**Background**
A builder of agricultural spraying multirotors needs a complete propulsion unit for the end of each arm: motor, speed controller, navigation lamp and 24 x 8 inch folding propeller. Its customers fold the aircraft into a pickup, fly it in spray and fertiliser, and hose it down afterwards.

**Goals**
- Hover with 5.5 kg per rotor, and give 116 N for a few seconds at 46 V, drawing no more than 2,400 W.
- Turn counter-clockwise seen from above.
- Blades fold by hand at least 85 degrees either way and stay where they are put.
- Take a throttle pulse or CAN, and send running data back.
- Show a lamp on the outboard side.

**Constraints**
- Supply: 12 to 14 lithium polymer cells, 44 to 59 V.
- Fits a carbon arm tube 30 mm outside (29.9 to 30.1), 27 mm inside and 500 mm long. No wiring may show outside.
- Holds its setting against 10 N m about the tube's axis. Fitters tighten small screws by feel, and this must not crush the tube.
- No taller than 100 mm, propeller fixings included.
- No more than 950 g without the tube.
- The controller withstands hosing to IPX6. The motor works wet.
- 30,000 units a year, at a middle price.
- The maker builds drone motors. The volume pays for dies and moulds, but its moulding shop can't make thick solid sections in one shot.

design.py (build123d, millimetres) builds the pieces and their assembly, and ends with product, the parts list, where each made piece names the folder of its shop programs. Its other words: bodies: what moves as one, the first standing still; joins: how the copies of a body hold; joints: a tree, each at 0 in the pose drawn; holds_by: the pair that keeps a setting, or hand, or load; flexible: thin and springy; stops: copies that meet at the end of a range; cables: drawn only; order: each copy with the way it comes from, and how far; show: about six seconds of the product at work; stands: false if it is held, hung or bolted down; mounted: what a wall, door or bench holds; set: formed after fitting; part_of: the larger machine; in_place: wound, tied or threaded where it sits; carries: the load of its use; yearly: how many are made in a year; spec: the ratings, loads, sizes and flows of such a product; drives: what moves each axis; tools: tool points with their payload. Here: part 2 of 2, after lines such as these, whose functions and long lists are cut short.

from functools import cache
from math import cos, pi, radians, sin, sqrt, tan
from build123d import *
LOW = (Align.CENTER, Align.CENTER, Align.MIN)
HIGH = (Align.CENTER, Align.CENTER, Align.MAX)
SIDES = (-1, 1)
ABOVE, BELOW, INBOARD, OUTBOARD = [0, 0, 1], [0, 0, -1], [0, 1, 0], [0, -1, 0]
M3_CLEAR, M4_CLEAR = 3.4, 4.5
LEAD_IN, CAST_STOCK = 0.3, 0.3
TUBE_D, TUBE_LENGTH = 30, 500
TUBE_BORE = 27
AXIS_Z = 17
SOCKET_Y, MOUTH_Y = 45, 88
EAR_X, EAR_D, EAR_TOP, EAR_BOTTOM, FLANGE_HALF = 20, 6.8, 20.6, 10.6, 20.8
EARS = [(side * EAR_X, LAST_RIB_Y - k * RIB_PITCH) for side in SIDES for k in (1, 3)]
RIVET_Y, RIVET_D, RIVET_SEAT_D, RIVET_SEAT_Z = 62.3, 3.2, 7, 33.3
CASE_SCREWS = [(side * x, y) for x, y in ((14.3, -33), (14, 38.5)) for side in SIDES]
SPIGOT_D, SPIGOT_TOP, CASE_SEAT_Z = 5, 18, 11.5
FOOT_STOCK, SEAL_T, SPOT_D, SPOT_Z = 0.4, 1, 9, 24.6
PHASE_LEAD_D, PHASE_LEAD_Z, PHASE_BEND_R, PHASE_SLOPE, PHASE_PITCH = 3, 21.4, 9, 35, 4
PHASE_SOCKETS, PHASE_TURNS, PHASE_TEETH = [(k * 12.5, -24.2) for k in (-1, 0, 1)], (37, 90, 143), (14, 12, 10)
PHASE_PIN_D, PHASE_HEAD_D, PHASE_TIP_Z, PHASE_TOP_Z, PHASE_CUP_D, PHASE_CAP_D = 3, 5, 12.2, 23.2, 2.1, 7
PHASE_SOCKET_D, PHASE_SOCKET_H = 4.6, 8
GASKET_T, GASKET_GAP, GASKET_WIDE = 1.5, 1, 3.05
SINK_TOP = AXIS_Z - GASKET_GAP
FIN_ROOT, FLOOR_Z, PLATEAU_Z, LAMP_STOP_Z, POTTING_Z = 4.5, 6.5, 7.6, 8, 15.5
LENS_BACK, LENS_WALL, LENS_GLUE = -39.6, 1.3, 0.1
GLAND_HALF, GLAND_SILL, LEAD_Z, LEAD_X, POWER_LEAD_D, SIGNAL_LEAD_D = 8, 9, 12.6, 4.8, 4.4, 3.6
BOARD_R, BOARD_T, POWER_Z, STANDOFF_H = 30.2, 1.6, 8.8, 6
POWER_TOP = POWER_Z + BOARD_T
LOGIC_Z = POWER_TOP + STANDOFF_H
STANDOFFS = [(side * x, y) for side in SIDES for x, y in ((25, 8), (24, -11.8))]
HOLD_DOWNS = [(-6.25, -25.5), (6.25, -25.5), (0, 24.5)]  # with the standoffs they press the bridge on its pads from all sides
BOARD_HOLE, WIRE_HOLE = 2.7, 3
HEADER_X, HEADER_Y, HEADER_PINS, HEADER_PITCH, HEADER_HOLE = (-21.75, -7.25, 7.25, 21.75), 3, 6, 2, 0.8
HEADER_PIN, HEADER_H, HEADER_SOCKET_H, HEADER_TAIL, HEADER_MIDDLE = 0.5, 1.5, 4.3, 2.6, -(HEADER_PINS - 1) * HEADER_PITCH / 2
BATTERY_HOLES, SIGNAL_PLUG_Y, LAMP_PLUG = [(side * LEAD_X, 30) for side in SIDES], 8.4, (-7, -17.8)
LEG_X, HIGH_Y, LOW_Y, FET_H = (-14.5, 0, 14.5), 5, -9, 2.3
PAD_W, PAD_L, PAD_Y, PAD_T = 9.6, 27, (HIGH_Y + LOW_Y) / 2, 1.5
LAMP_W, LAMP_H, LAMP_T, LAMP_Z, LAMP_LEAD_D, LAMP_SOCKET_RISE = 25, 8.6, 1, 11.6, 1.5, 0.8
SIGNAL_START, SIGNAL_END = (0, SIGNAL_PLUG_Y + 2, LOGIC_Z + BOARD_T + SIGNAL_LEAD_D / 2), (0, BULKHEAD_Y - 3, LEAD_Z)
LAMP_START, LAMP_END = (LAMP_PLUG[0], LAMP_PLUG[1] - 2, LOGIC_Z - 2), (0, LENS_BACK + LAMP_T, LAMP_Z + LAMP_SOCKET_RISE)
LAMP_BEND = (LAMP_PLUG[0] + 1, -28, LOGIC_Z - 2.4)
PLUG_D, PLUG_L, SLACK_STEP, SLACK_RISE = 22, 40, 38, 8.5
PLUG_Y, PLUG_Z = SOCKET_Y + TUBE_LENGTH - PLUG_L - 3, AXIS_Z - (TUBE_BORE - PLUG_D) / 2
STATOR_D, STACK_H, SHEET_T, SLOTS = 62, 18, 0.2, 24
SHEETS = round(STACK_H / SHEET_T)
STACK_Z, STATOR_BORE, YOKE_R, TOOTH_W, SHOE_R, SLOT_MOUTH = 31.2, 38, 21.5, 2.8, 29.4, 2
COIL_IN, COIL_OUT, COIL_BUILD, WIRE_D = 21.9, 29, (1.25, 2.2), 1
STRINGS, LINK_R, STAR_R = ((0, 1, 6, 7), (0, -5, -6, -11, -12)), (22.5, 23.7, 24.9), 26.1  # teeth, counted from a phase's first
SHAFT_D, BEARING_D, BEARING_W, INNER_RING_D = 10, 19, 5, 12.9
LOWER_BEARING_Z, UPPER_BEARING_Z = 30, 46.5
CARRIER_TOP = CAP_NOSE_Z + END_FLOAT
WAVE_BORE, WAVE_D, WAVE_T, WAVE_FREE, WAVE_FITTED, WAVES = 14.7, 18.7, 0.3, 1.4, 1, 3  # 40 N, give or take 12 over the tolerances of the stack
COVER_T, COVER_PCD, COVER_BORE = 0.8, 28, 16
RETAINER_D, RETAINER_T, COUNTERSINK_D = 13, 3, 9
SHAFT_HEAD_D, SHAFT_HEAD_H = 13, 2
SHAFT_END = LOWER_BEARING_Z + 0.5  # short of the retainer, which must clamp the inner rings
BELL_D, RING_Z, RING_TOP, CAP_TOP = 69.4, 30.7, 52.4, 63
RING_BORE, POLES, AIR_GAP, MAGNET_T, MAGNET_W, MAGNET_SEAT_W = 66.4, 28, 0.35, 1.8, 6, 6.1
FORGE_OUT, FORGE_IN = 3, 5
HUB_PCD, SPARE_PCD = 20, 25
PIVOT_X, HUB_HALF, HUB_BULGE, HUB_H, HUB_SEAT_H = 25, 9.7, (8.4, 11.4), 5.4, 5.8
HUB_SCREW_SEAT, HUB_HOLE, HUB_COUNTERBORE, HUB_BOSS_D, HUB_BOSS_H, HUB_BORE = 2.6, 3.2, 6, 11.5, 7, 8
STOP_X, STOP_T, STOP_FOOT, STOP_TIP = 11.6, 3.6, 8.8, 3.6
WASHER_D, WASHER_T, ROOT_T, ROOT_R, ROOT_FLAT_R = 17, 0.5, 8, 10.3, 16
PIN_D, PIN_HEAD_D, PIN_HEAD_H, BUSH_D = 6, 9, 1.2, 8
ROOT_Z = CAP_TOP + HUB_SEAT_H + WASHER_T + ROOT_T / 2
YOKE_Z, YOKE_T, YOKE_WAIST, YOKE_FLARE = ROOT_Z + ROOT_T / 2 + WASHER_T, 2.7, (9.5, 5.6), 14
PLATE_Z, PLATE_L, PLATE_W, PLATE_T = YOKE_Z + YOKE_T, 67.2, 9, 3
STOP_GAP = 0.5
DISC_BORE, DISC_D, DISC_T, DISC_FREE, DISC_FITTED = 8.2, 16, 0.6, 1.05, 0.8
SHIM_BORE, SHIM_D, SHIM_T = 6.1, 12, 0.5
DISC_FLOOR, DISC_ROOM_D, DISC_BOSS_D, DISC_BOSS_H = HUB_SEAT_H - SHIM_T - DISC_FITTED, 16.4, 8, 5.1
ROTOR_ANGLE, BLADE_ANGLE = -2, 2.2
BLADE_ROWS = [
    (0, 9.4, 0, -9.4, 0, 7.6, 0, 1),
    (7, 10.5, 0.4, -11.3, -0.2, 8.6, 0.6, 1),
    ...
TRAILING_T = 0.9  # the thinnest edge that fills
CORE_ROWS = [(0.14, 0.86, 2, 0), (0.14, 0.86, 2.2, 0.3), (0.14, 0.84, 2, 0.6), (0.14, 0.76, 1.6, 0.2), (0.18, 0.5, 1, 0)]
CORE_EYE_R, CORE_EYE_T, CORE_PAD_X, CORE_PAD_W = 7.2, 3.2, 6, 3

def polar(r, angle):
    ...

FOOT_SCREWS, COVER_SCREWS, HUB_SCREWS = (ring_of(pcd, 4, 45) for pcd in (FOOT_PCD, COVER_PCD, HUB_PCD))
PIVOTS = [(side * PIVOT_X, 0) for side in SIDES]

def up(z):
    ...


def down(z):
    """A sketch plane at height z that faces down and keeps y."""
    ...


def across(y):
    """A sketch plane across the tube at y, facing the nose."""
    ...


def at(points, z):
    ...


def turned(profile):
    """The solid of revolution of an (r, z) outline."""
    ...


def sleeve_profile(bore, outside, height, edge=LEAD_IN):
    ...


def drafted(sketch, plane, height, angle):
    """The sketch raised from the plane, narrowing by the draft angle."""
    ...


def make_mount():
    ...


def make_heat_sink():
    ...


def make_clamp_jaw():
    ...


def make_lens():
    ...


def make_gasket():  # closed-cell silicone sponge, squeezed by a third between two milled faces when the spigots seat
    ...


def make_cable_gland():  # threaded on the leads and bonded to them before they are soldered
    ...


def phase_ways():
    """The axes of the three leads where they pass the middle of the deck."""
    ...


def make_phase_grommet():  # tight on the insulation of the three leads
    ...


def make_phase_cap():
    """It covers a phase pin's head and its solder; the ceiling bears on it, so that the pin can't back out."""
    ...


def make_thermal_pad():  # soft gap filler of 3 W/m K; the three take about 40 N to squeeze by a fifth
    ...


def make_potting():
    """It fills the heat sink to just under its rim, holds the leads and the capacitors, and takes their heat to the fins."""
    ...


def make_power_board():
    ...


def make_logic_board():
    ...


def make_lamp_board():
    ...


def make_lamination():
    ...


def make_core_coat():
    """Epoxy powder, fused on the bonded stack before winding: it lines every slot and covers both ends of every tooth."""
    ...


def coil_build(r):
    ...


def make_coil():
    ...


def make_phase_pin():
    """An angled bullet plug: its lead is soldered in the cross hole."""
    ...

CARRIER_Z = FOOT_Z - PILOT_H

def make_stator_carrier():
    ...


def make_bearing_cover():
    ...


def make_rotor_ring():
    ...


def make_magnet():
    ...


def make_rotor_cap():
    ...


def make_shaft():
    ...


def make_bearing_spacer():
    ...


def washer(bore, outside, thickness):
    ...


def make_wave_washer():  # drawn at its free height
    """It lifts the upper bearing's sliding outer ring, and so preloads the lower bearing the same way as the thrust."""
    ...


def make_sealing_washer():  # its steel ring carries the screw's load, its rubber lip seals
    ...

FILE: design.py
def make_shaft_retainer():  # countersunk for ISO 10642 M4; it carries all the lift
    R, r, mouth = RETAINER_D / 2, M4_CLEAR / 2, COUNTERSINK_D / 2
    return turned([(mouth, 0), (R - LEAD_IN, 0), (R, LEAD_IN), (R, RETAINER_T), (r, RETAINER_T), (r, mouth - r)])


# ---------------------------------------------------------------- propeller

STOP_H = YOKE_Z - STOP_GAP - CAP_TOP


def hub_forging(stock=0):
    """The hub body as forged, with that stock on the faces that are milled."""
    x, y = HUB_BULGE
    with BuildSketch() as outline:
        SlotCenterToCenter(2 * PIVOT_X, 2 * HUB_HALF)
        with PolarLocations(0, 2):
            Polygon((-x - 2, HUB_HALF - 0.5), (x + 2, HUB_HALF - 0.5), (x, y), (-x, y), align=None)
        fillet([v for v in outline.vertices() if abs(v.X) < x + 2], 1.5)
    with BuildPart() as stop:
        with BuildSketch(Plane.YZ.offset(STOP_X)):
            Polygon((-STOP_FOOT, HUB_H), (STOP_FOOT, HUB_H), (STOP_TIP, STOP_H), (STOP_TIP - 0.2, STOP_H + 1), (0.2 - STOP_TIP, STOP_H + 1), (-STOP_TIP, STOP_H), align=None)
        extrude(amount=STOP_T, both=True)
        with BuildSketch(up(HUB_H)):
            with Locations((STOP_X, 0)):
                Rectangle(STOP_T, 30)
        extrude(amount=STOP_H + stock - HUB_H, taper=FORGE_OUT, mode=Mode.INTERSECT)
    with BuildPart() as hub:
        extrude(outline.sketch, amount=HUB_H, taper=FORGE_OUT)
        if stock:
            add(drafted(outline.sketch, down(0), stock, FORGE_OUT))
        with Locations((0, 0, HUB_H)):
            Cone(HUB_BOSS_D / 2 + 0.3, HUB_BOSS_D / 2, HUB_BOSS_H - HUB_H, align=LOW)
        fillet(hub.edges().group_by(Axis.Z)[-1], 1)
        with PolarLocations(0, 2):
            add(stop.part)
    return hub.part


def make_hub_body():
    with BuildPart() as hub:
        add(hub_forging())
        r = SHAFT_HEAD_D / 2
        add(turned([(0, 0), (r + LEAD_IN, 0), (r, LEAD_IN), (r, SHAFT_HEAD_H + 0.3), (0, SHAFT_HEAD_H + 0.3)]), mode=Mode.SUBTRACT)
        Cylinder(HUB_BORE / 2, HUB_BOSS_H, align=LOW, mode=Mode.SUBTRACT)
        with Locations(*PIVOTS):  # room for the disc spring, round a boss that centres it
            add(turned([(0, DISC_BOSS_H), (DISC_BOSS_D / 2, DISC_BOSS_H), (DISC_BOSS_D / 2, DISC_FLOOR), (DISC_ROOM_D / 2, DISC_FLOOR), (DISC_ROOM_D / 2, HUB_SEAT_H), (0, HUB_SEAT_H)]), mode=Mode.SUBTRACT)
        with Locations(*HUB_SCREWS):
            Cylinder(HUB_HOLE / 2, HUB_H, align=LOW, mode=Mode.SUBTRACT)
        with Locations(*at(HUB_SCREWS, HUB_SCREW_SEAT)):
            Cylinder(HUB_COUNTERBORE / 2, STOP_H, align=LOW, mode=Mode.SUBTRACT)
        with Locations(*PIVOTS):
            Cylinder(PIN_D / 2, HUB_SEAT_H, align=LOW, mode=Mode.SUBTRACT)
            Cylinder(PIN_HEAD_D / 2 + 0.25, PIN_HEAD_H + 0.1, align=LOW, mode=Mode.SUBTRACT)
    return hub.part


PIN_Z = CAP_TOP + 0.1
PIN_L, PIN_THREAD, PIN_DRILL = PLATE_Z - PIN_Z, 8, 9.5


def pin_profile(stock=0):
    """(r, z) from the head: a press seat in the hub, then the journal for the root's bush and the yoke. The pivot screw draws the top plate down on its end."""
    head, seat, journal, step = PIN_HEAD_D / 2, PIN_D / 2 + 0.015 + stock, PIN_D / 2 - 0.02 + stock, DISC_BOSS_H
    return [(head, 0), (head, PIN_HEAD_H), (seat, PIN_HEAD_H), (seat, step - 0.3), (journal, step), (journal, PIN_L - LEAD_IN), (journal - LEAD_IN - stock, PIN_L)]


def make_pivot_pin():
    with BuildPart() as pin:
        add(turned([(0, 0), *pin_profile(), (0, PIN_L)]))
        with Locations((0, 0, PIN_L)):
            Cylinder(1.5, PIN_THREAD, align=HIGH, mode=Mode.SUBTRACT)
            Cylinder(1.25, PIN_DRILL, align=HIGH, mode=Mode.SUBTRACT)
    return pin.part


BUSH_H, BUSH_EDGE = ROOT_T - 0.4, 0.2


def bush_profile():
    return sleeve_profile(PIN_D, BUSH_D, BUSH_H, BUSH_EDGE)


def make_root_bush():  # knurled outside and moulded into the root
    return turned(bush_profile())


def make_disc_spring():  # drawn at its free height
    r, R, cone = DISC_BORE / 2, DISC_D / 2, DISC_FREE - DISC_T
    return turned([(R, 0), (R, DISC_T), (r, DISC_FREE), (r, cone)])


def make_shim():
    return washer(SHIM_BORE, SHIM_D, SHIM_T)


def make_friction_washer():
    return washer(PIN_D + 0.2, WASHER_D, WASHER_T)


def yoke_skin():
    (waist_x, waist_y), bevel = YOKE_WAIST, 1.6
    with BuildPart() as yoke:
        with BuildSketch():
            SlotCenterToCenter(2 * PIVOT_X, 2 * HUB_HALF)
            with PolarLocations(0, 2):
                Polygon((-waist_x, waist_y), (waist_x, waist_y), (YOKE_FLARE + 1, HUB_HALF + 1), (-YOKE_FLARE - 1, HUB_HALF + 1), align=None, mode=Mode.SUBTRACT)
        extrude(amount=YOKE_T, taper=1.5)
        with BuildSketch(Plane.YZ):
            with Locations((0, YOKE_T - bevel)):
                Trapezoid(2 * HUB_HALF + 0.4, bevel + 0.3, 38, align=(Align.CENTER, Align.MIN))
                Rectangle(2 * HUB_HALF + 0.4, YOKE_T, align=(Align.CENTER, Align.MAX))
        extrude(amount=2 * PIVOT_X, both=True, mode=Mode.INTERSECT)
    return yoke.part


def make_root_yoke():
    """It ties the tops of the two pins together, so that each blade pulls on its pin in double shear."""
    with BuildPart() as yoke:
        add(yoke_skin())
        with Locations(*PIVOTS):
            Cylinder(PIN_D / 2, YOKE_T, align=LOW, mode=Mode.SUBTRACT)
    return yoke.part


PLATE_CORNER, PLATE_HOLE = 3.8, 3.1


def make_top_plate():
    with BuildPart() as plate:
        with BuildSketch():
            RectangleRounded(PLATE_L, PLATE_W, PLATE_CORNER)
            with Locations(*PIVOTS):
                Circle(PLATE_HOLE / 2, mode=Mode.SUBTRACT)
        extrude(amount=PLATE_T)
    return plate.part


def blade_point(row, t, side):
    """A point of a blade section: t runs from the leading edge (0) to the trailing edge (1); side is 1 above, -1 below, 0 on the camber line."""
    x, lead_y, lead_z, trail_y, trail_z, thick, camber, full = row
    foil = 10 * (0.2969 * sqrt(t) - 0.126 * t - 0.3516 * t**2 + 0.2843 * t**3 - 0.1036 * t**4)  # NACA four-digit thickness
    oval = (1 - abs(2 * t - 1) ** 3.2) ** 0.5
    depth = (thick - TRAILING_T * 0.4) * (full * oval + (1 - full) * foil) + TRAILING_T * t
    return x, lead_y + (trail_y - lead_y) * t, lead_z + (trail_z - lead_z) * t + camber * 4 * t * (1 - t) * (1.2 - 0.4 * t) + side * depth / 2


def blade_section(row, steps=12):
    """One smooth curve from the trailing edge round the nose and back, with its points closest at the nose."""
    spread = [(sin(1.25 * k / steps) / sin(1.25)) ** 2 for k in range(steps + 1)]
    points = [Vector(blade_point(row, t, 1)) for t in spread[:0:-1]] + [Vector(blade_point(row, t, -1)) for t in spread]
    return Face(Wire([Edge.make_spline(points, parameters=list(range(len(points)))), Edge.make_line(points[-1], points[0])]))


@cache
def blade_skin():
    with BuildPart() as blade:
        loft([blade_section(row) for row in BLADE_ROWS])
        with BuildSketch(Plane.XZ.rotated((0, 0, 180))):
            with BuildLine():
                ThreePointArc((ROOT_R - 0.5, -ROOT_T / 2 - 0.5), (ROOT_R, 0), (ROOT_R - 0.5, ROOT_T / 2 + 0.5))
                Polyline((ROOT_R - 0.5, ROOT_T / 2 + 0.5), (0, ROOT_T / 2 + 0.5), (0, -ROOT_T / 2 - 0.5), (ROOT_R - 0.5, -ROOT_T / 2 - 0.5))
            make_face()
        revolve(axis=Axis.Z)
        for plane, run_out in ((up(ROOT_T / 2), 8), (down(-ROOT_T / 2), 1)):
            with Locations(plane):
                Cone(ROOT_FLAT_R, ROOT_FLAT_R + run_out, 3, align=LOW, mode=Mode.SUBTRACT)
    return blade.part


def bush_room():
    """The bush's outside, and the two bosses of the mould that close on its ends."""
    R, lip, end = BUSH_D / 2, BUSH_D / 2 - BUSH_EDGE, BUSH_H / 2
    half = [(R, end - BUSH_EDGE), (lip, end), (lip, ROOT_T), (0, ROOT_T)]
    return turned([*half, *[(r, -z) for r, z in half[::-1]]])


def core_section(row, start, end, thickness, drop):
    shares = [start + (end - start) * k / 3 for k in range(4)]
    below, above = ([Vector(blade_point(row, t, 0)) + (0, 0, side * thickness / 2 - drop) for t in shares] for side in SIDES)
    return Face(Wire([Edge.make_spline(below), Edge.make_line(below[-1], above[-1]), Edge.make_spline(above[::-1]), Edge.make_line(above[0], below[0])]))


@cache
def core_skin():
    """A tongue, an eye, and a pad in the unloaded lee of the bush, by which the blade's mould holds them level."""
    with BuildPart() as core:
        loft([core_section(row, *shares) for row, shares in zip(BLADE_ROWS, CORE_ROWS)])
        Cylinder(CORE_EYE_R, CORE_EYE_T)
        with BuildSketch():
            SlotCenterPoint((CORE_PAD_X / 2, 0), (CORE_PAD_X, 0), CORE_PAD_W)
        extrude(amount=ROOT_T / 2, both=True)
    return core.part


def make_root_core():  # the root is solid, and too thick for one shot: it is moulded in two, which fuse
    with BuildPart() as core:
        add(core_skin())
        add(bush_room(), mode=Mode.SUBTRACT)
    return core.part


def make_blade():
    """It is moulded round the bush and the root's core; the root has no hollow, and holds 1.9 kN at full speed."""
    with BuildPart() as blade:
        add(blade_skin())
        add(bush_room(), mode=Mode.SUBTRACT)
        add(core_skin(), mode=Mode.SUBTRACT)
    return blade.part


# ---------------------------------------------------------------- bought parts


def screw(d, length, head, key, socket):
    """A socket screw: head is the (r, z) outline above the shank, key the hexagon's width across flats."""
    top = max(z for _, z in head)
    with BuildPart() as part:
        add(turned([(0, -length), (d * 0.38, -length), (d / 2, d * 0.12 - length), *head, (0, top)]))
        with BuildSketch(up(top)):
            RegularPolygon(key / 2, 6, major_radius=False)
        extrude(amount=-socket, mode=Mode.SUBTRACT)
    return part.part


def make_cap_screw(length):
    return screw(3, length, [(1.5, 0), (2.75, 0), (2.75, 2.7), (2.5, 3)], 2.5, 1.6)


def make_motor_screw():
    return screw(4, 12, [(2, 0), (3.8, 0), (3.8, 0.33), (3.45, 0.88), (1.55, 2.2)], 2.5, 1.3)


def make_retainer_screw():
    return screw(4, 12, [(2, -2.48), (4.48, 0)], 2.5, 1.7)


def make_cover_screw():
    return screw(2, 5, [(1, 0), (2, 0), (2, 0.72), (1.2, 1.6)], 1.3, 0.9)


def make_board_screw():
    return screw(2.5, 5, [(1.25, 0), (2.5, 0), (2.5, 0.94), (1.45, 2.1)], 1.5, 1.2)


def make_standoff():
    with BuildPart() as standoff:
        with BuildSketch():
            RegularPolygon(2, 6, major_radius=False)
        extrude(amount=STANDOFF_H)
        Cylinder(1.25, 6, align=HIGH)
        with Locations((0, 0, STANDOFF_H)):
            Cylinder(1.25, 4.5, align=HIGH, mode=Mode.SUBTRACT)
    return standoff.part


def make_stacking_header():
    """Six pins at 2 mm: those of the three legs stand on the power board, the supply's hang under the logic board."""
    with BuildPart() as header:
        with Locations((0, HEADER_MIDDLE, 0)):
            Box(HEADER_PITCH, HEADER_PINS * HEADER_PITCH, HEADER_H, align=LOW)
            with GridLocations(0, HEADER_PITCH, 1, HEADER_PINS):
                Box(HEADER_PIN, HEADER_PIN, HEADER_H + 3.4, align=LOW)
                Box(HEADER_PIN, HEADER_PIN, HEADER_TAIL, align=HIGH)
    return header.part


def make_stacking_socket():
    """Its mate, soldered in the other board."""
    with BuildPart() as socket:
        with Locations((0, HEADER_MIDDLE, 0)):
            Box(HEADER_PITCH + 0.4, HEADER_PINS * HEADER_PITCH + 0.4, HEADER_SOCKET_H, align=HIGH)
            with GridLocations(0, HEADER_PITCH, 1, HEADER_PINS):
                Box(HEADER_PIN, HEADER_PIN, HEADER_TAIL, align=LOW)
        with Locations((0, HEADER_MIDDLE, -0.5)):
            with GridLocations(0, HEADER_PITCH, 1, HEADER_PINS):
                Box(HEADER_PIN, HEADER_PIN, HEADER_SOCKET_H, align=HIGH, mode=Mode.SUBTRACT)
    return socket.part


def make_phase_socket():
    r, R, tail, top = PHASE_PIN_D / 2, PHASE_SOCKET_D / 2, WIRE_HOLE / 2 - 0.1, PHASE_SOCKET_H
    return turned([(0, -2), (tail, -2), (tail, 0), (R, 0), (R, top), (r + 0.5, top), (r, top - 0.7), (r, 0.8), (0, 0.8)])


def make_arm_plug():  # the aircraft's builder chooses this plug
    """Sealed plug to the aircraft: two 4 mm power pins and five signal pins in a keyed shroud."""
    with BuildPart() as plug:
        with BuildSketch(Plane.XZ):
            Circle(PLUG_D / 2)
        extrude(amount=-PLUG_L)
        with BuildSketch(across(PLUG_L)):
            Circle(PLUG_D / 2 - 1.5)
            with Locations((0, 1.5 - PLUG_D / 2)):
                Rectangle(2.5, 3, mode=Mode.SUBTRACT)
            with GridLocations(8, 0, 2, 1):
                Circle(2, mode=Mode.SUBTRACT)
            with PolarLocations(6.5, 5, 50, 100):
                Circle(0.5, mode=Mode.SUBTRACT)
        extrude(amount=12, mode=Mode.SUBTRACT)
    return plug.part


def make_inner_ring():
    return washer(SHAFT_D, INNER_RING_D, BEARING_W)


def make_outer_ring():
    r, R, c = INNER_RING_D / 2 + 0.1, BEARING_D / 2, 0.3
    return turned([(r, c), (R - 1.4, c), (R - 1.4, 0), (R, 0), (R, BEARING_W), (R - 1.4, BEARING_W), (R - 1.4, BEARING_W - c), (r, BEARING_W - c)])


def make_arm_tube():
    with BuildPart() as tube:
        with BuildSketch(Plane.XZ):
            Circle(TUBE_D / 2)
            Circle(TUBE_BORE / 2, mode=Mode.SUBTRACT)
        extrude(amount=-TUBE_LENGTH)
        with Locations((0, RIVET_Y - SOCKET_Y, 0)):  # drilled through the collar at fitting
            Cylinder(RIVET_D / 2 + 0.05, TUBE_D, align=LOW, mode=Mode.SUBTRACT)
    return tube.part


def make_rivet():
    r, grip = RIVET_D / 2, RIVET_SEAT_Z - AXIS_Z - TUBE_BORE / 2 + 0.2
    return turned([(1, -grip - 2.5), (r, -grip - 2.5), (r + 0.6, -grip - 1), (r + 0.6, -grip), (r, -grip), (r, 0), (3.2, 0), (3.1, 0.4), (2.2, 0.8), (1.3, 0.8), (1, 0.3)])


# ---------------------------------------------------------------- assembly

ROTOR = Location((0, 0, 0), (0, 0, ROTOR_ANGLE))
FLIP = (180, 0, 0)
HINGES = [ROTOR * Location((0, 0, 0), (0, 0, turn)) * Location((PIVOT_X, 0, 0)) for turn in (0, 180)]
PLUGS = [Location((x, y, 0), (0, 0, turn)) for (x, y), turn in zip(PHASE_SOCKETS, PHASE_TURNS)]
# The supply's header and socket stand the other way up from those of the three legs, and so key the two boards
HEADERS, SOCKETS = ([*[Location((x, HEADER_Y, legs_z)) for x in HEADER_X[:3]], Location((HEADER_X[3], HEADER_Y, supply_z), (0, 180, 0))]
                    for legs_z, supply_z in ((POWER_TOP, LOGIC_Z), (LOGIC_Z, POWER_TOP)))


def lifted(z, turn=0):
    return Location((0, 0, z), (0, 0, turn))


if __name__ == "__main__":
    lamination, coil, magnet, blade = make_lamination(), make_coil(), make_magnet(), make_blade()
    assembly = Compound(children=[
        Location() * make_mount(),  # Mount-1
        Location() * make_heat_sink(),  # Heat sink-1
        Location() * make_clamp_jaw(),  # Clamp jaw-1
        Location((0, SOCKET_Y, AXIS_Z)) * make_arm_tube(),  # Arm tube-1
        *[Location(p) * make_cap_screw(10) for p in at(EARS, EAR_TOP)],  # Clamp screw
        Location((0, RIVET_Y, RIVET_SEAT_Z)) * make_rivet(),  # Rivet-1
        Location((0, PLUG_Y, PLUG_Z)) * make_arm_plug(),  # Arm plug-1
        *[Location(p, FLIP) * make_cap_screw(12) for p in at(CASE_SCREWS, CASE_SEAT_Z)],  # Case screw
        lifted(SINK_TOP - (GASKET_T - GASKET_GAP) / 2) * make_gasket(),  # Gasket-1
        Location() * make_cable_gland(),  # Cable gland-1
        Location() * make_phase_grommet(),  # Phase grommet-1
        Location() * make_lens(),  # Lens-1
        Location((0, LENS_BACK + LAMP_T, LAMP_Z), (90, 0, 0)) * make_lamp_board(),  # Lamp board-1
        *[Location((x, PAD_Y, (PLATEAU_Z + POWER_Z - PAD_T) / 2)) * make_thermal_pad() for x in LEG_X],  # Thermal pad
        lifted(POWER_Z) * make_power_board(),  # Power board-1
        *[Location(p) * make_standoff() for p in at(STANDOFFS, POWER_TOP)],  # Standoff
        *[place * make_stacking_header() for place in HEADERS],  # Stacking header
        *[Location(p) * make_phase_socket() for p in at(PHASE_SOCKETS, POWER_TOP)],  # Phase socket

        lifted(LOGIC_Z) * make_logic_board(),  # Logic board-1
        *[place * make_stacking_socket() for place in SOCKETS],  # Stacking socket
        *[Location(p) * make_board_screw() for p in at(STANDOFFS, LOGIC_Z + BOARD_T) + at(HOLD_DOWNS, POWER_TOP)],  # Board screw
        Location() * make_potting(),  # Potting-1
        lifted(CARRIER_Z) * make_stator_carrier(),  # Stator carrier-1
        *[Location(p, FLIP) * make_sealing_washer() for p in at(FOOT_SCREWS, SPOT_Z)],  # Sealing washer
        *[Location(p, FLIP) * make_motor_screw() for p in at(FOOT_SCREWS, SPOT_Z - SEAL_T)],  # Motor screw
        *[lifted(STACK_Z + k * SHEET_T) * lamination for k in range(SHEETS)],  # Lamination
        lifted(STACK_Z) * make_core_coat(),  # Core coat-1
        *[lifted(STACK_Z + STACK_H / 2, k * 360 / SLOTS) * coil for k in range(SLOTS)],  # Coil
        *[plug * lifted(PHASE_TIP_Z) * make_phase_pin() for plug in PLUGS],  # Phase pin
        *[plug * lifted(POWER_TOP + PHASE_SOCKET_H) * make_phase_cap() for plug in PLUGS],  # Phase cap
        *[lifted(z) * make_outer_ring() for z in (LOWER_BEARING_Z, UPPER_BEARING_Z)],  # Bearing outer ring
        *[lifted(z) * make_inner_ring() for z in (LOWER_BEARING_Z, UPPER_BEARING_Z)],  # Bearing inner ring
        lifted(LOWER_BEARING_Z + BEARING_W) * make_bearing_spacer(),  # Bearing spacer-1
        lifted(CARRIER_TOP) * make_bearing_cover(),  # Bearing cover-1
        *[Location(p) * make_cover_screw() for p in at(COVER_SCREWS, CARRIER_TOP + COVER_T)],  # Cover screw
        ROTOR * lifted(CAP_TOP) * make_rotor_cap(),  # Rotor cap-1
        ROTOR * lifted(RING_Z) * make_rotor_ring(),  # Rotor ring-1
        *[ROTOR * lifted(STACK_Z, k * 360 / POLES) * magnet for k in range(POLES)],  # Magnet
        ROTOR * lifted(SHAFT_END) * make_shaft(),  # Shaft-1
        lifted(UPPER_BEARING_Z - WAVE_FITTED / 2) * make_wave_washer(),  # Wave washer-1
        lifted(LOWER_BEARING_Z - RETAINER_T) * make_shaft_retainer(),  # Shaft retainer-1
        Location((0, 0, LOWER_BEARING_Z - RETAINER_T), FLIP) * make_retainer_screw(),  # Retainer screw-1
        ROTOR * lifted(CAP_TOP) * make_hub_body(),  # Hub body-1
        *[ROTOR * Location(p) * make_cap_screw(10) for p in at(HUB_SCREWS, CAP_TOP + HUB_SCREW_SEAT)],  # Hub screw
        *[hinge * lifted(PIN_Z) * make_pivot_pin() for hinge in HINGES],  # Pivot pin
        *[hinge * lifted(CAP_TOP + DISC_FLOOR - (DISC_FREE - DISC_FITTED) / 2) * make_disc_spring() for hinge in HINGES],  # Disc spring
        *[hinge * lifted(CAP_TOP + HUB_SEAT_H - SHIM_T) * make_shim() for hinge in HINGES],  # Shim
        *[hinge * lifted(z) * make_friction_washer() for z in (CAP_TOP + HUB_SEAT_H, YOKE_Z - WASHER_T) for hinge in HINGES],  # Friction washer
        *[hinge * lifted(ROOT_Z, BLADE_ANGLE) * blade for hinge in HINGES],  # Blade
        *[hinge * lifted(ROOT_Z - BUSH_H / 2) * make_root_bush() for hinge in HINGES],  # Root bush
        *[hinge * lifted(ROOT_Z, BLADE_ANGLE) * make_root_core() for hinge in HINGES],  # Root core
        ROTOR * lifted(YOKE_Z) * make_root_yoke(),  # Root yoke-1
        ROTOR * lifted(PLATE_Z) * make_top_plate(),  # Top plate-1
        *[hinge * lifted(PLATE_Z + PLATE_T) * make_cap_screw(10) for hinge in HINGES],  # Pivot screw
    ])


def copies(name, count, first=1):
    return [f"{name}-{k}" for k in range(first, first + count)]


def put(names, way=None, travel=40):
    step = {"put": [names] if isinstance(names, str) else names}
    return {**step, "from": way, "travel": travel} if way else step


def made(folder, material, finish):
    return {"folder": folder, "material": material, "finish": finish}


def cable(d, finish, *way):
    """A lead in the fixed part, through (point, direction) pairs."""
    return {"d": d, "finish": finish, "through": [["arm", list(point), list(direction)] for point, direction in way]}


def out_through_gland(x):
    """The way through the gland and along the tube, in waves: their slack lets the plug be drawn out, and the heat sink be lowered."""
    waves = [(PLUG_Y - k * SLACK_STEP, AXIS_Z + (-1) ** k * SLACK_RISE) for k in range(11, 0, -1)]
    return [((x, y, z), INBOARD) for y, z in (SIGNAL_END[1:], (SOCKET_Y + 3, LEAD_Z), *waves, (PLUG_Y, PLUG_Z))]


def coil_link(first, last, r):
    """The winding's wire on its way from one tooth to another, over the coil ends at radius r."""
    top = STACK_Z + STACK_H + coil_build(r) + WIRE_D / 2
    teeth = range(min(first, last), max(first, last) + 1)
    way = [((*polar(r, k * 360 / SLOTS), top if k in (first, last) else top + 0.4), (*polar(1, k * 360 / SLOTS + 90), 0)) for k in teeth]
    return cable(WIRE_D, "copper", *way)


def phase_lead(k, colour):
    """From its splice under the coils, down through the grommet and over the logic board, between the motor screws, to its pin."""
    way, (x, y), turn = phase_ways()[k], PHASE_SOCKETS[k], PHASE_TURNS[k]
    slope, z, lane = tuple(way.z_dir), PHASE_LEAD_Z, (k - 1) * (PHASE_LEAD_D + 0.5)
    bend = way.origin + way.z_dir * (way.origin.Z - z - PHASE_BEND_R * (1 - way.z_dir.X)) / -way.z_dir.Z
    corner_x, corner_y = PHASE_SOCKETS[0][0], -PHASE_PITCH - PHASE_BEND_R
    heading = Vector(*polar(1, turn + 180), 0)
    return cable(PHASE_LEAD_D, f"{colour} rubber", (splice(k), slope), (bend, slope), ((bend.X - PHASE_BEND_R * way.z_dir.Z, bend.Y, z), (1, 0, 0)), ((corner_x, bend.Y, z), (1, 0, 0)),
                 ((lane, corner_y, z), OUTBOARD), (Vector(x, y, z) - heading * 6.7, heading), (Vector(x, y, z) - heading * PHASE_HEAD_D / 2, heading))


def splice(k):
    way = phase_ways()[k]
    return way.origin - way.z_dir * 5


def coil_tail(k):
    """The start of a phase's wire, under the coil ends to the splice."""
    angle, end = PHASE_TEETH[k] * 360 / SLOTS, splice(k)
    start = Vector(*polar(COIL_OUT - 2, angle), STACK_Z - coil_build(COIL_OUT - 2) - WIRE_D / 2)
    return cable(WIRE_D, "copper", (start, (end - start).normalized()), (end, (end - start).normalized()))


def winding():
    """From each phase lead two strings of four coils run to the star point."""
    links = [coil_link(start + a, start + b, r) for start, r in zip(PHASE_TEETH, LINK_R) for string in STRINGS for a, b in zip(string, string[1:])]
    ends = sorted((start + string[-1] + SLOTS // 4) % SLOTS - SLOTS // 4 for start in PHASE_TEETH for string in STRINGS)
    return [coil_tail(k) for k in range(3)] + links + [coil_link(a, b, STAR_R) for a, b in zip(ends, ends[1:])]


def stainless(size):
    """Every screw is set with threadlocker, which the joins leave out"""
    return {"bought": size, "material": "stainless steel 304", "finish": "stainless steel"}


BLACK, ANODISED = "#1b1b1d paint", "#202023 anodised"
LAMINATIONS, COILS, MAGNETS = copies("Lamination", SHEETS), copies("Coil", SLOTS), copies("Magnet", POLES)
POWER_STRIPS, LOGIC_STRIPS = [*copies("Stacking header", 3), "Stacking socket-4"], [*copies("Stacking socket", 3), "Stacking header-4"]
FOLD = [-96, 98]  # where the root meets the hub's stop

product = {
    "name": "Propulsion unit with 24 x 8 folding propeller",
    "yearly": 30000,
    "part_of": "agricultural multirotor",
    "stands": False,
    "mounted": ["Arm tube-1"],
    "pieces": {
        "Mount": made("mount", "aluminium A380", BLACK),
        "Heat sink": made("heat_sink", "aluminium A380", BLACK),
        "Clamp jaw": made("clamp_jaw", "aluminium A380", BLACK),
        "Gasket": made("gasket", "foam", "black rubber"),
        "Cable gland": made("cable_gland", "silicone", "black rubber"),
        "Phase grommet": made("phase_grommet", "silicone", "black rubber"),
        "Phase cap": made("phase_cap", "silicone", "black rubber"),
        "Thermal pad": made("thermal_pad", "silicone", "grey rubber"),
        "Lens": made("lens", "PC", "clear"),
        "Lamp board": made("lamp_board", "FR4", "white plastic"),
        "Power board": made("power_board", "FR4", "green plastic"),
        "Logic board": made("logic_board", "FR4", "green plastic"),
        "Stator carrier": made("stator_carrier", "aluminium 6063-T6", "aluminium"),
        "Lamination": made("lamination", "electrical steel M270-35A", "grey steel"),
        "Phase pin": made("phase_pin", "brass C360", "gold"),
        "Bearing spacer": made("bearing_spacer", "stainless steel 303", "stainless steel"),
        "Bearing cover": made("bearing_cover", "aluminium 5052-H32", "aluminium"),
        "Rotor cap": made("rotor_cap", "aluminium 6061-T6", ANODISED),
        "Rotor ring": made("rotor_ring", "mild steel S235", BLACK),
        "Shaft": made("shaft", "stainless steel 420", "stainless steel"),
        "Shaft retainer": made("shaft_retainer", "stainless steel 303", "stainless steel"),
        "Hub body": made("hub_body", "aluminium 6061-T6", ANODISED),
        "Pivot pin": made("pivot_pin", "stainless steel 420", "stainless steel"),
        "Friction washer": {"bought": "PTFE thrust washer 6.2 x 17 x 0.5", "material": "PTFE", "finish": "black plastic"},
        "Disc spring": {"bought": "disc spring DIN 2093 B 16, 16 x 8.2 x 0.6, stainless", "material": "stainless spring steel 301", "finish": "stainless steel", "flexible": True},
        "Shim": {"bought": "shim ring DIN 988 6 x 12 x 0.5, stainless", "material": "stainless spring steel 301", "finish": "stainless steel"},
        "Blade": made("blade", "PA6-GF30", "#2b2b2d plastic"),
        "Root core": made("root_core", "PA6-GF30", "#2b2b2d plastic"),
        "Root bush": made("root_bush", "brass C360", "brass"),
        "Root yoke": made("root_yoke", "aluminium A380", BLACK),
        "Top plate": made("top_plate", "aluminium 6061-T6", ANODISED),
        "Arm tube": {"bought": "carbon fibre twill tube 30 x 27 x 500", "material": "carbon fibre", "finish": "#262628 plastic", "grams": 104},
        # The wire is bought; the coils are wound on the core and varnished
        "Coil": {"bought": "enamelled copper wire 1.0 mm, 220 C, motor winding of 8 turns", "material": "copper", "finish": "copper", "grams": 3},
        "Core coat": {"bought": "insulating epoxy resin coating powder, class H, fused 0.15 thick", "material": "resin", "finish": "green plastic", "grams": 2.5},
        "Potting": {"bought": "two-part silicone potting compound, 1 W/m K", "material": "silicone", "finish": "grey rubber"},
        "Wave washer": {"bought": "wave spring washer for a 19 mm bearing seat, 14.7 x 18.7 x 0.3, 1.4 high, 40 N", "material": "stainless spring steel 301", "finish": "stainless steel", "flexible": True},
        "Magnet": {"bought": "neodymium arc magnet N45SH 18 x 6 x 1.8", "material": "neodymium", "finish": "nickel", "grams": 1.45},
        "Bearing outer ring": {"bought": "BEARING 6800", "material": "stainless steel 420"},
        "Bearing inner ring": {"bought": "BEARING 6800", "material": "stainless steel 420"},
        "Rivet": {"bought": "blind rivet ISO 15977 3.2 x 6, black", "material": "aluminium 5052-H32", "finish": BLACK, "set": True},
        "Standoff": {"bought": "hexagon standoff M2.5 x 6, male and female", "material": "brass C360", "finish": "brass",
                     "threads": [{"male": True, "d": 2.5, "pitch": 0.45, "from": [0, 0, 0], "to": [0, 0, -6]},
                                 {"male": False, "d": 2.5, "pitch": 0.45, "from": [0, 0, STANDOFF_H], "to": [0, 0, STANDOFF_H - 4.5]}]},
        "Stacking header": {"bought": "pin header 1 x 6, 2 mm pitch, 2 A", "material": "PA6", "finish": "black plastic", "grams": 0.18},
        "Stacking socket": {"bought": "socket strip 1 x 6, 2 mm pitch, 4.3 mm high, 2 A", "material": "PA6", "finish": "black plastic", "grams": 0.24},
        "Phase socket": {"bought": "board socket with spring contact for a 3 mm pin, 60 A", "material": "brass C360", "finish": "gold"},
        "Arm plug": {"bought": "sealed overmoulded plug IP67, 2 power pins 80 A and 5 signal pins", "material": "PA6", "finish": "black plastic", "grams": 18},
        "Sealing washer": {"bought": "self-centring bonded seal washer M4, 8.6 x 1, stainless ring with FKM lip", "material": "stainless steel 304", "finish": "stainless steel"},
        "Clamp screw": stainless("ISO4762 M3x10"),
        "Case screw": stainless("ISO4762 M3x12"),
        "Hub screw": stainless("ISO4762 M3x10"),
        "Pivot screw": stainless("ISO4762 M3x10"),
        "Motor screw": stainless("ISO7380 M4x12"),
        "Retainer screw": stainless("ISO10642 M4x12"),
        "Cover screw": stainless("ISO7045 M2x5"),
        "Board screw": stainless("ISO7045 M2.5x5"),
    },
    "bodies": {
        "arm": ["Mount-1"],
        "rotor": ["Rotor cap-1", "Rotor ring-1", *MAGNETS, "Shaft-1", *copies("Bearing inner ring", 2), "Bearing spacer-1", "Shaft retainer-1", "Retainer screw-1",
                  "Hub body-1", *copies("Hub screw", 4), *copies("Pivot pin", 2), *copies("Disc spring", 2), *copies("Shim", 2), *copies("Friction washer", 4),
                  "Root yoke-1", "Top plate-1", *copies("Pivot screw", 2)],
        "right blade": ["Blade-1", "Root core-1", "Root bush-1"],
        "left blade": ["Blade-2", "Root core-2", "Root bush-2"],
    },
    "joins": [
        ["Arm tube-1", "Mount-1", "clamp"], ["Arm tube-1", "Clamp jaw-1", "clamp"],  # the screws take 0.4 N m
        ["Rivet-1", "Arm tube-1", "stake"],  # a blind rivet, set by pulling its mandrel
        ["Arm plug-1", "Arm tube-1", "rests"],  # it hangs on its leads, and lies here until it is mated
        ["Lens-1", "Heat sink-1", "glue"], ["Lamp board-1", "Lens-1", "glue"],
        ["Cable gland-1", "Heat sink-1", "glue"],  # squeezed in its notch and bedded in silicone
        ["Potting-1", "Heat sink-1", "glue"], ["Potting-1", "Power board-1", "glue"],
        *[[pad, "Heat sink-1", "glue"] for pad in copies("Thermal pad", 3)],  # they cling by their own tack, and the board presses them
        ["Phase grommet-1", "Mount-1", "snap"],
        *[[name, "Power board-1", "solder"] for name in POWER_STRIPS + copies("Phase socket", 3)],
        *[[name, "Logic board-1", "solder"] for name in LOGIC_STRIPS],
        *[[f"Phase pin-{k}", f"Phase socket-{k}", "press"] for k in (1, 2, 3)],  # the socket's spring contact grips the pin
        *[[f"Phase cap-{k}", f"Phase pin-{k}", "press"] for k in (1, 2, 3)],
        *[[sheet, "Stator carrier-1", "glue"] for sheet in LAMINATIONS],  # their key carries the torque
        *[[a, b, "glue"] for a, b in zip(LAMINATIONS, LAMINATIONS[1:])],
        *[["Core coat-1", sheet, "glue"] for sheet in LAMINATIONS],
        *[[name, "Core coat-1", "glue"] for name in COILS],  # varnished
        ["Bearing outer ring-1", "Stator carrier-1", "press"],  # with retaining compound, as the seat eases when hot; the upper ring slides on its wave washer
        ["Shaft-1", "Rotor cap-1", "press"],  # it only centres: the cap is clamped under the shaft's head, and the torque goes straight to the hub
        ["Rotor ring-1", "Rotor cap-1", "press"],  # on a knurl, with retaining compound
        *[[name, "Rotor ring-1", "glue"] for name in MAGNETS],
        *[[f"Pivot pin-{k}", "Hub body-1", "press"] for k in (1, 2)],  # their heads are shut in by the cap
        *[[f"{a}-{k}", f"{b}-{k}", "overmould"] for a, b in (("Root core", "Root bush"), ("Blade", "Root core"), ("Blade", "Root bush")) for k in (1, 2)],
    ],
    "joints": [
        {"name": "rotor", "type": "hinge", "on": "arm", "moves": "rotor", "at": [0, 0, UPPER_BEARING_Z], "axis": [0, 0, 1]},
        *[{"name": f"{side} fold", "type": "hinge", "on": "rotor", "moves": f"{side} blade", "at": [*polar(PIVOT_X, ROTOR_ANGLE + turn), ROOT_Z], "axis": [0, 0, 1], "range": FOLD,
           "holds_by": [f"Friction washer-{k}", f"Blade-{k}"]} for k, side, turn in ((1, "right", 0), (2, "left", 180))],  # the disc springs give 0.3 N m of friction
    ],
    "stops": [{"joint": f"{side} fold", "at": angle, "between": [f"Blade-{k}", "Hub body-1"]} for k, side in ((1, "right"), (2, "left")) for angle in FOLD],
    # 152 rpm/V. Hover: 54 N at 4,400 rpm and 1.4 N m. Full thrust on 46 V: 116 N at 6,250 rpm and 2.9 N m
    "drives": [{"joint": "rotor", "by": ["Coil-1", "Magnet-1"], "rated": 1.5, "peak": 3.4, "speed": 37500, "brake": False}],
    "tools": [{"on": "Hub body-1", "at": [0, 0, CAP_TOP + HUB_H], "payload_kg": 5.5}],  # this rotor's share of the aircraft, which it lifts by the tube
    "carries": [{"on": ["Hub body-1"], "newtons": 116, "way": ABOVE}],  # the thrust of both blades, taken at the hub
    # Battery, 44 to 59 V, 16 A in hover and 49 A for the seconds of full thrust: arm plug (80 A), two 12 AWG silicone leads, soldered through the power board and potted. Its protection is the aircraft's.
    # DC link: six 82 uF, 80 V hybrid capacitors in the potting, 21 A of ripple in all, for 11.5 A in hover, 17 A in a climb and 23 A for seconds; a 64 V suppressor diode.
    # Motor, 18 A rms in hover and 40 A at full thrust: three half bridges of 100 V, 1.5 milliohm MOSFETs, 60 A sockets, phase pins, three 14 AWG silicone leads.
    # The leads are crimped to the winding in glue-lined sleeves and varnished with it, so that no live metal lies outside the sealed room.
    # No encoder: three four-terminal shunts, each with its own pair of sense lines, give the motor's angle and limit its current.
    # 12 V, 0.3 A: step-down converter on the logic board, fed through a stacking header; gate drivers, and the lamp (50 mA) by its four-core lead.
    # 3.3 V, 0.1 A: a second step-down converter; microcontroller with its crystal, current amplifiers, CAN transceiver, and the thermistor on the power board.
    # Throttle pulse and CAN: five-core signal cable to the logic board. No stop button or brake: firmware cuts the bridge when the signal ends; it is not part of this design.
    "cables": [
        *[cable(POWER_LEAD_D, f"{colour} rubber", ((x, y, LEAD_Z), INBOARD), *out_through_gland(x)) for (x, y), colour in zip(BATTERY_HOLES, ("red", "black"))],
        cable(SIGNAL_LEAD_D, "grey rubber", (SIGNAL_START, INBOARD), *out_through_gland(0)),
        cable(LAMP_LEAD_D, "white rubber", (LAMP_START, OUTBOARD), (LAMP_BEND, (0.35, -1, -0.1)), (LAMP_END, OUTBOARD)),
        *[phase_lead(k, colour) for k, colour in enumerate(("red", "yellow", "blue"))],
        *winding(),
    ],
    "order": [
        {"group": "core", "steps": [put(LAMINATIONS[0]), *[put(name, ABOVE, 10) for name in LAMINATIONS[1:]], {"put": ["Core coat-1"], "in_place": "poured"}, {"put": COILS, "in_place": "wound"}]},
        # The finished bell is balanced in two planes to G6.3, 1.6 g mm, with epoxy putty between the vanes and between the magnets' lower ends; the putty is not drawn
        {"group": "bell", "steps": [put("Rotor cap-1"), put("Shaft-1", ABOVE), put("Rotor ring-1", BELOW), put(MAGNETS, BELOW, 25)]},
        {"group": "motor", "steps": [
            put("Stator carrier-1"), put("@core", ABOVE),
            put(["Bearing outer ring-1", "Bearing inner ring-1"], BELOW), put("Bearing spacer-1", ABOVE), put("Wave washer-1", ABOVE),
            put(["Bearing outer ring-2", "Bearing inner ring-2"], ABOVE),
            put("Bearing cover-1", ABOVE), put(copies("Cover screw", 4), ABOVE),
            put("@bell", ABOVE), put("Shaft retainer-1", BELOW), put("Retainer screw-1", BELOW)]},
        # The phase leads are drawn through the grommet as the motor is lowered, and then get their pins; the motor screws take 2.2 N m
        {"group": "head", "steps": [put("Mount-1"), put("Phase grommet-1", ABOVE), put("@motor", ABOVE), put(copies("Sealing washer", 4), BELOW), put(copies("Motor screw", 4), BELOW)]},
        *[{"group": f"plug {k}", "steps": [put(f"Phase pin-{k}"), put(f"Phase cap-{k}", ABOVE)]} for k in (1, 2, 3)],
        # The battery leads, with the gland on them, are soldered to the power board on the bench, and are laid in the heat sink with it
        {"group": "power", "steps": [put("Power board-1"), put(POWER_STRIPS, ABOVE), put(copies("Phase socket", 3), ABOVE)]},
        {"group": "logic", "steps": [put("Logic board-1"), put(LOGIC_STRIPS, BELOW)]},
        {"group": "lamp", "steps": [put("Lens-1"), put("Lamp board-1", INBOARD)]},
        {"group": "hub", "steps": [put("Hub body-1"), put(copies("Pivot pin", 2), BELOW)]},
        # Each blade's moment about its bush is weighed; two are paired and sanded under the tip to within 1 g mm, so that the whole rotor keeps G6.3, 3 g mm
        *[{"group": f"blade {k}", "steps": [put(f"Root bush-{k}"), put(f"Root core-{k}", ABOVE), put(f"Blade-{k}", ABOVE)]} for k in (1, 2)],
        put("Heat sink-1"), put(copies("Thermal pad", 3), ABOVE), put(["@power", "Cable gland-1"], ABOVE), put(copies("Board screw", 3, 5), ABOVE), put(copies("Standoff", 4), ABOVE),
        put("@lamp", ABOVE), put("@logic", ABOVE), put(copies("Board screw", 4), ABOVE), {"put": ["Potting-1"], "in_place": "poured"}, put("Gasket-1", ABOVE),
        # The pins are plugged in by sight, with the head held 25 mm off on its leads
        put([f"@plug {k}" for k in (1, 2, 3)], ABOVE), put("@head", ABOVE), put(copies("Case screw", 4), BELOW),
        # The plug is already on its leads, and passes through the tube as this is pushed home; it is listed after the rivet
        put("Arm tube-1", INBOARD, 60), put("Clamp jaw-1", BELOW), put(copies("Clamp screw", 4), ABOVE), put("Rivet-1", ABOVE), put("Arm plug-1", INBOARD, 50),
        put("@hub", ABOVE), put(copies("Hub screw", 4), ABOVE), put(copies("Disc spring", 2), ABOVE), put(copies("Shim", 2), ABOVE),
        put(copies("Friction washer", 2), ABOVE), put("@blade 1", ABOVE), put("@blade 2", ABOVE), put(copies("Friction washer", 2, 3), ABOVE),
        put("Root yoke-1", ABOVE), put("Top plate-1", ABOVE), put(copies("Pivot screw", 2), ABOVE),  # the pivot screws are run home on the pins' ends with 1.1 N m
    ],
    "show": [
        {"move": {"right fold": 90, "left fold": -90}, "seconds": 1},
        {"move": {"right fold": 0, "left fold": 0}, "seconds": 1},
        {"light": True, "seconds": 0.5},
        {"move": {"rotor": 1800}, "seconds": 4, "steady": True},
    ],
    "spec": {
        "grams": 894,  # 790 g of unit and an estimated 104 g of tube
        "size": [610, None, None], "volts": 51.8, "watts": 2400, "ip": 6,  # IPX6, for the controller's room; the motor is open and drains
        "mates": [["Rotor cap-1", f"PCD {HUB_PCD}"]],
        # The motor's peak torque, and the centrifugal pull of each blade at 6,250 rpm; the two pulls act together and balance across the hub
        "loads": [{"joint": "rotor", "newton_metres": 3.4},
                  *[{"on": f"Blade-{k}", "newtons": 1900, "way": [side, 0, 0], "at": [side * 128, 0, ROOT_Z]} for k, side in ((1, 1), (2, -1))]],
    },
}
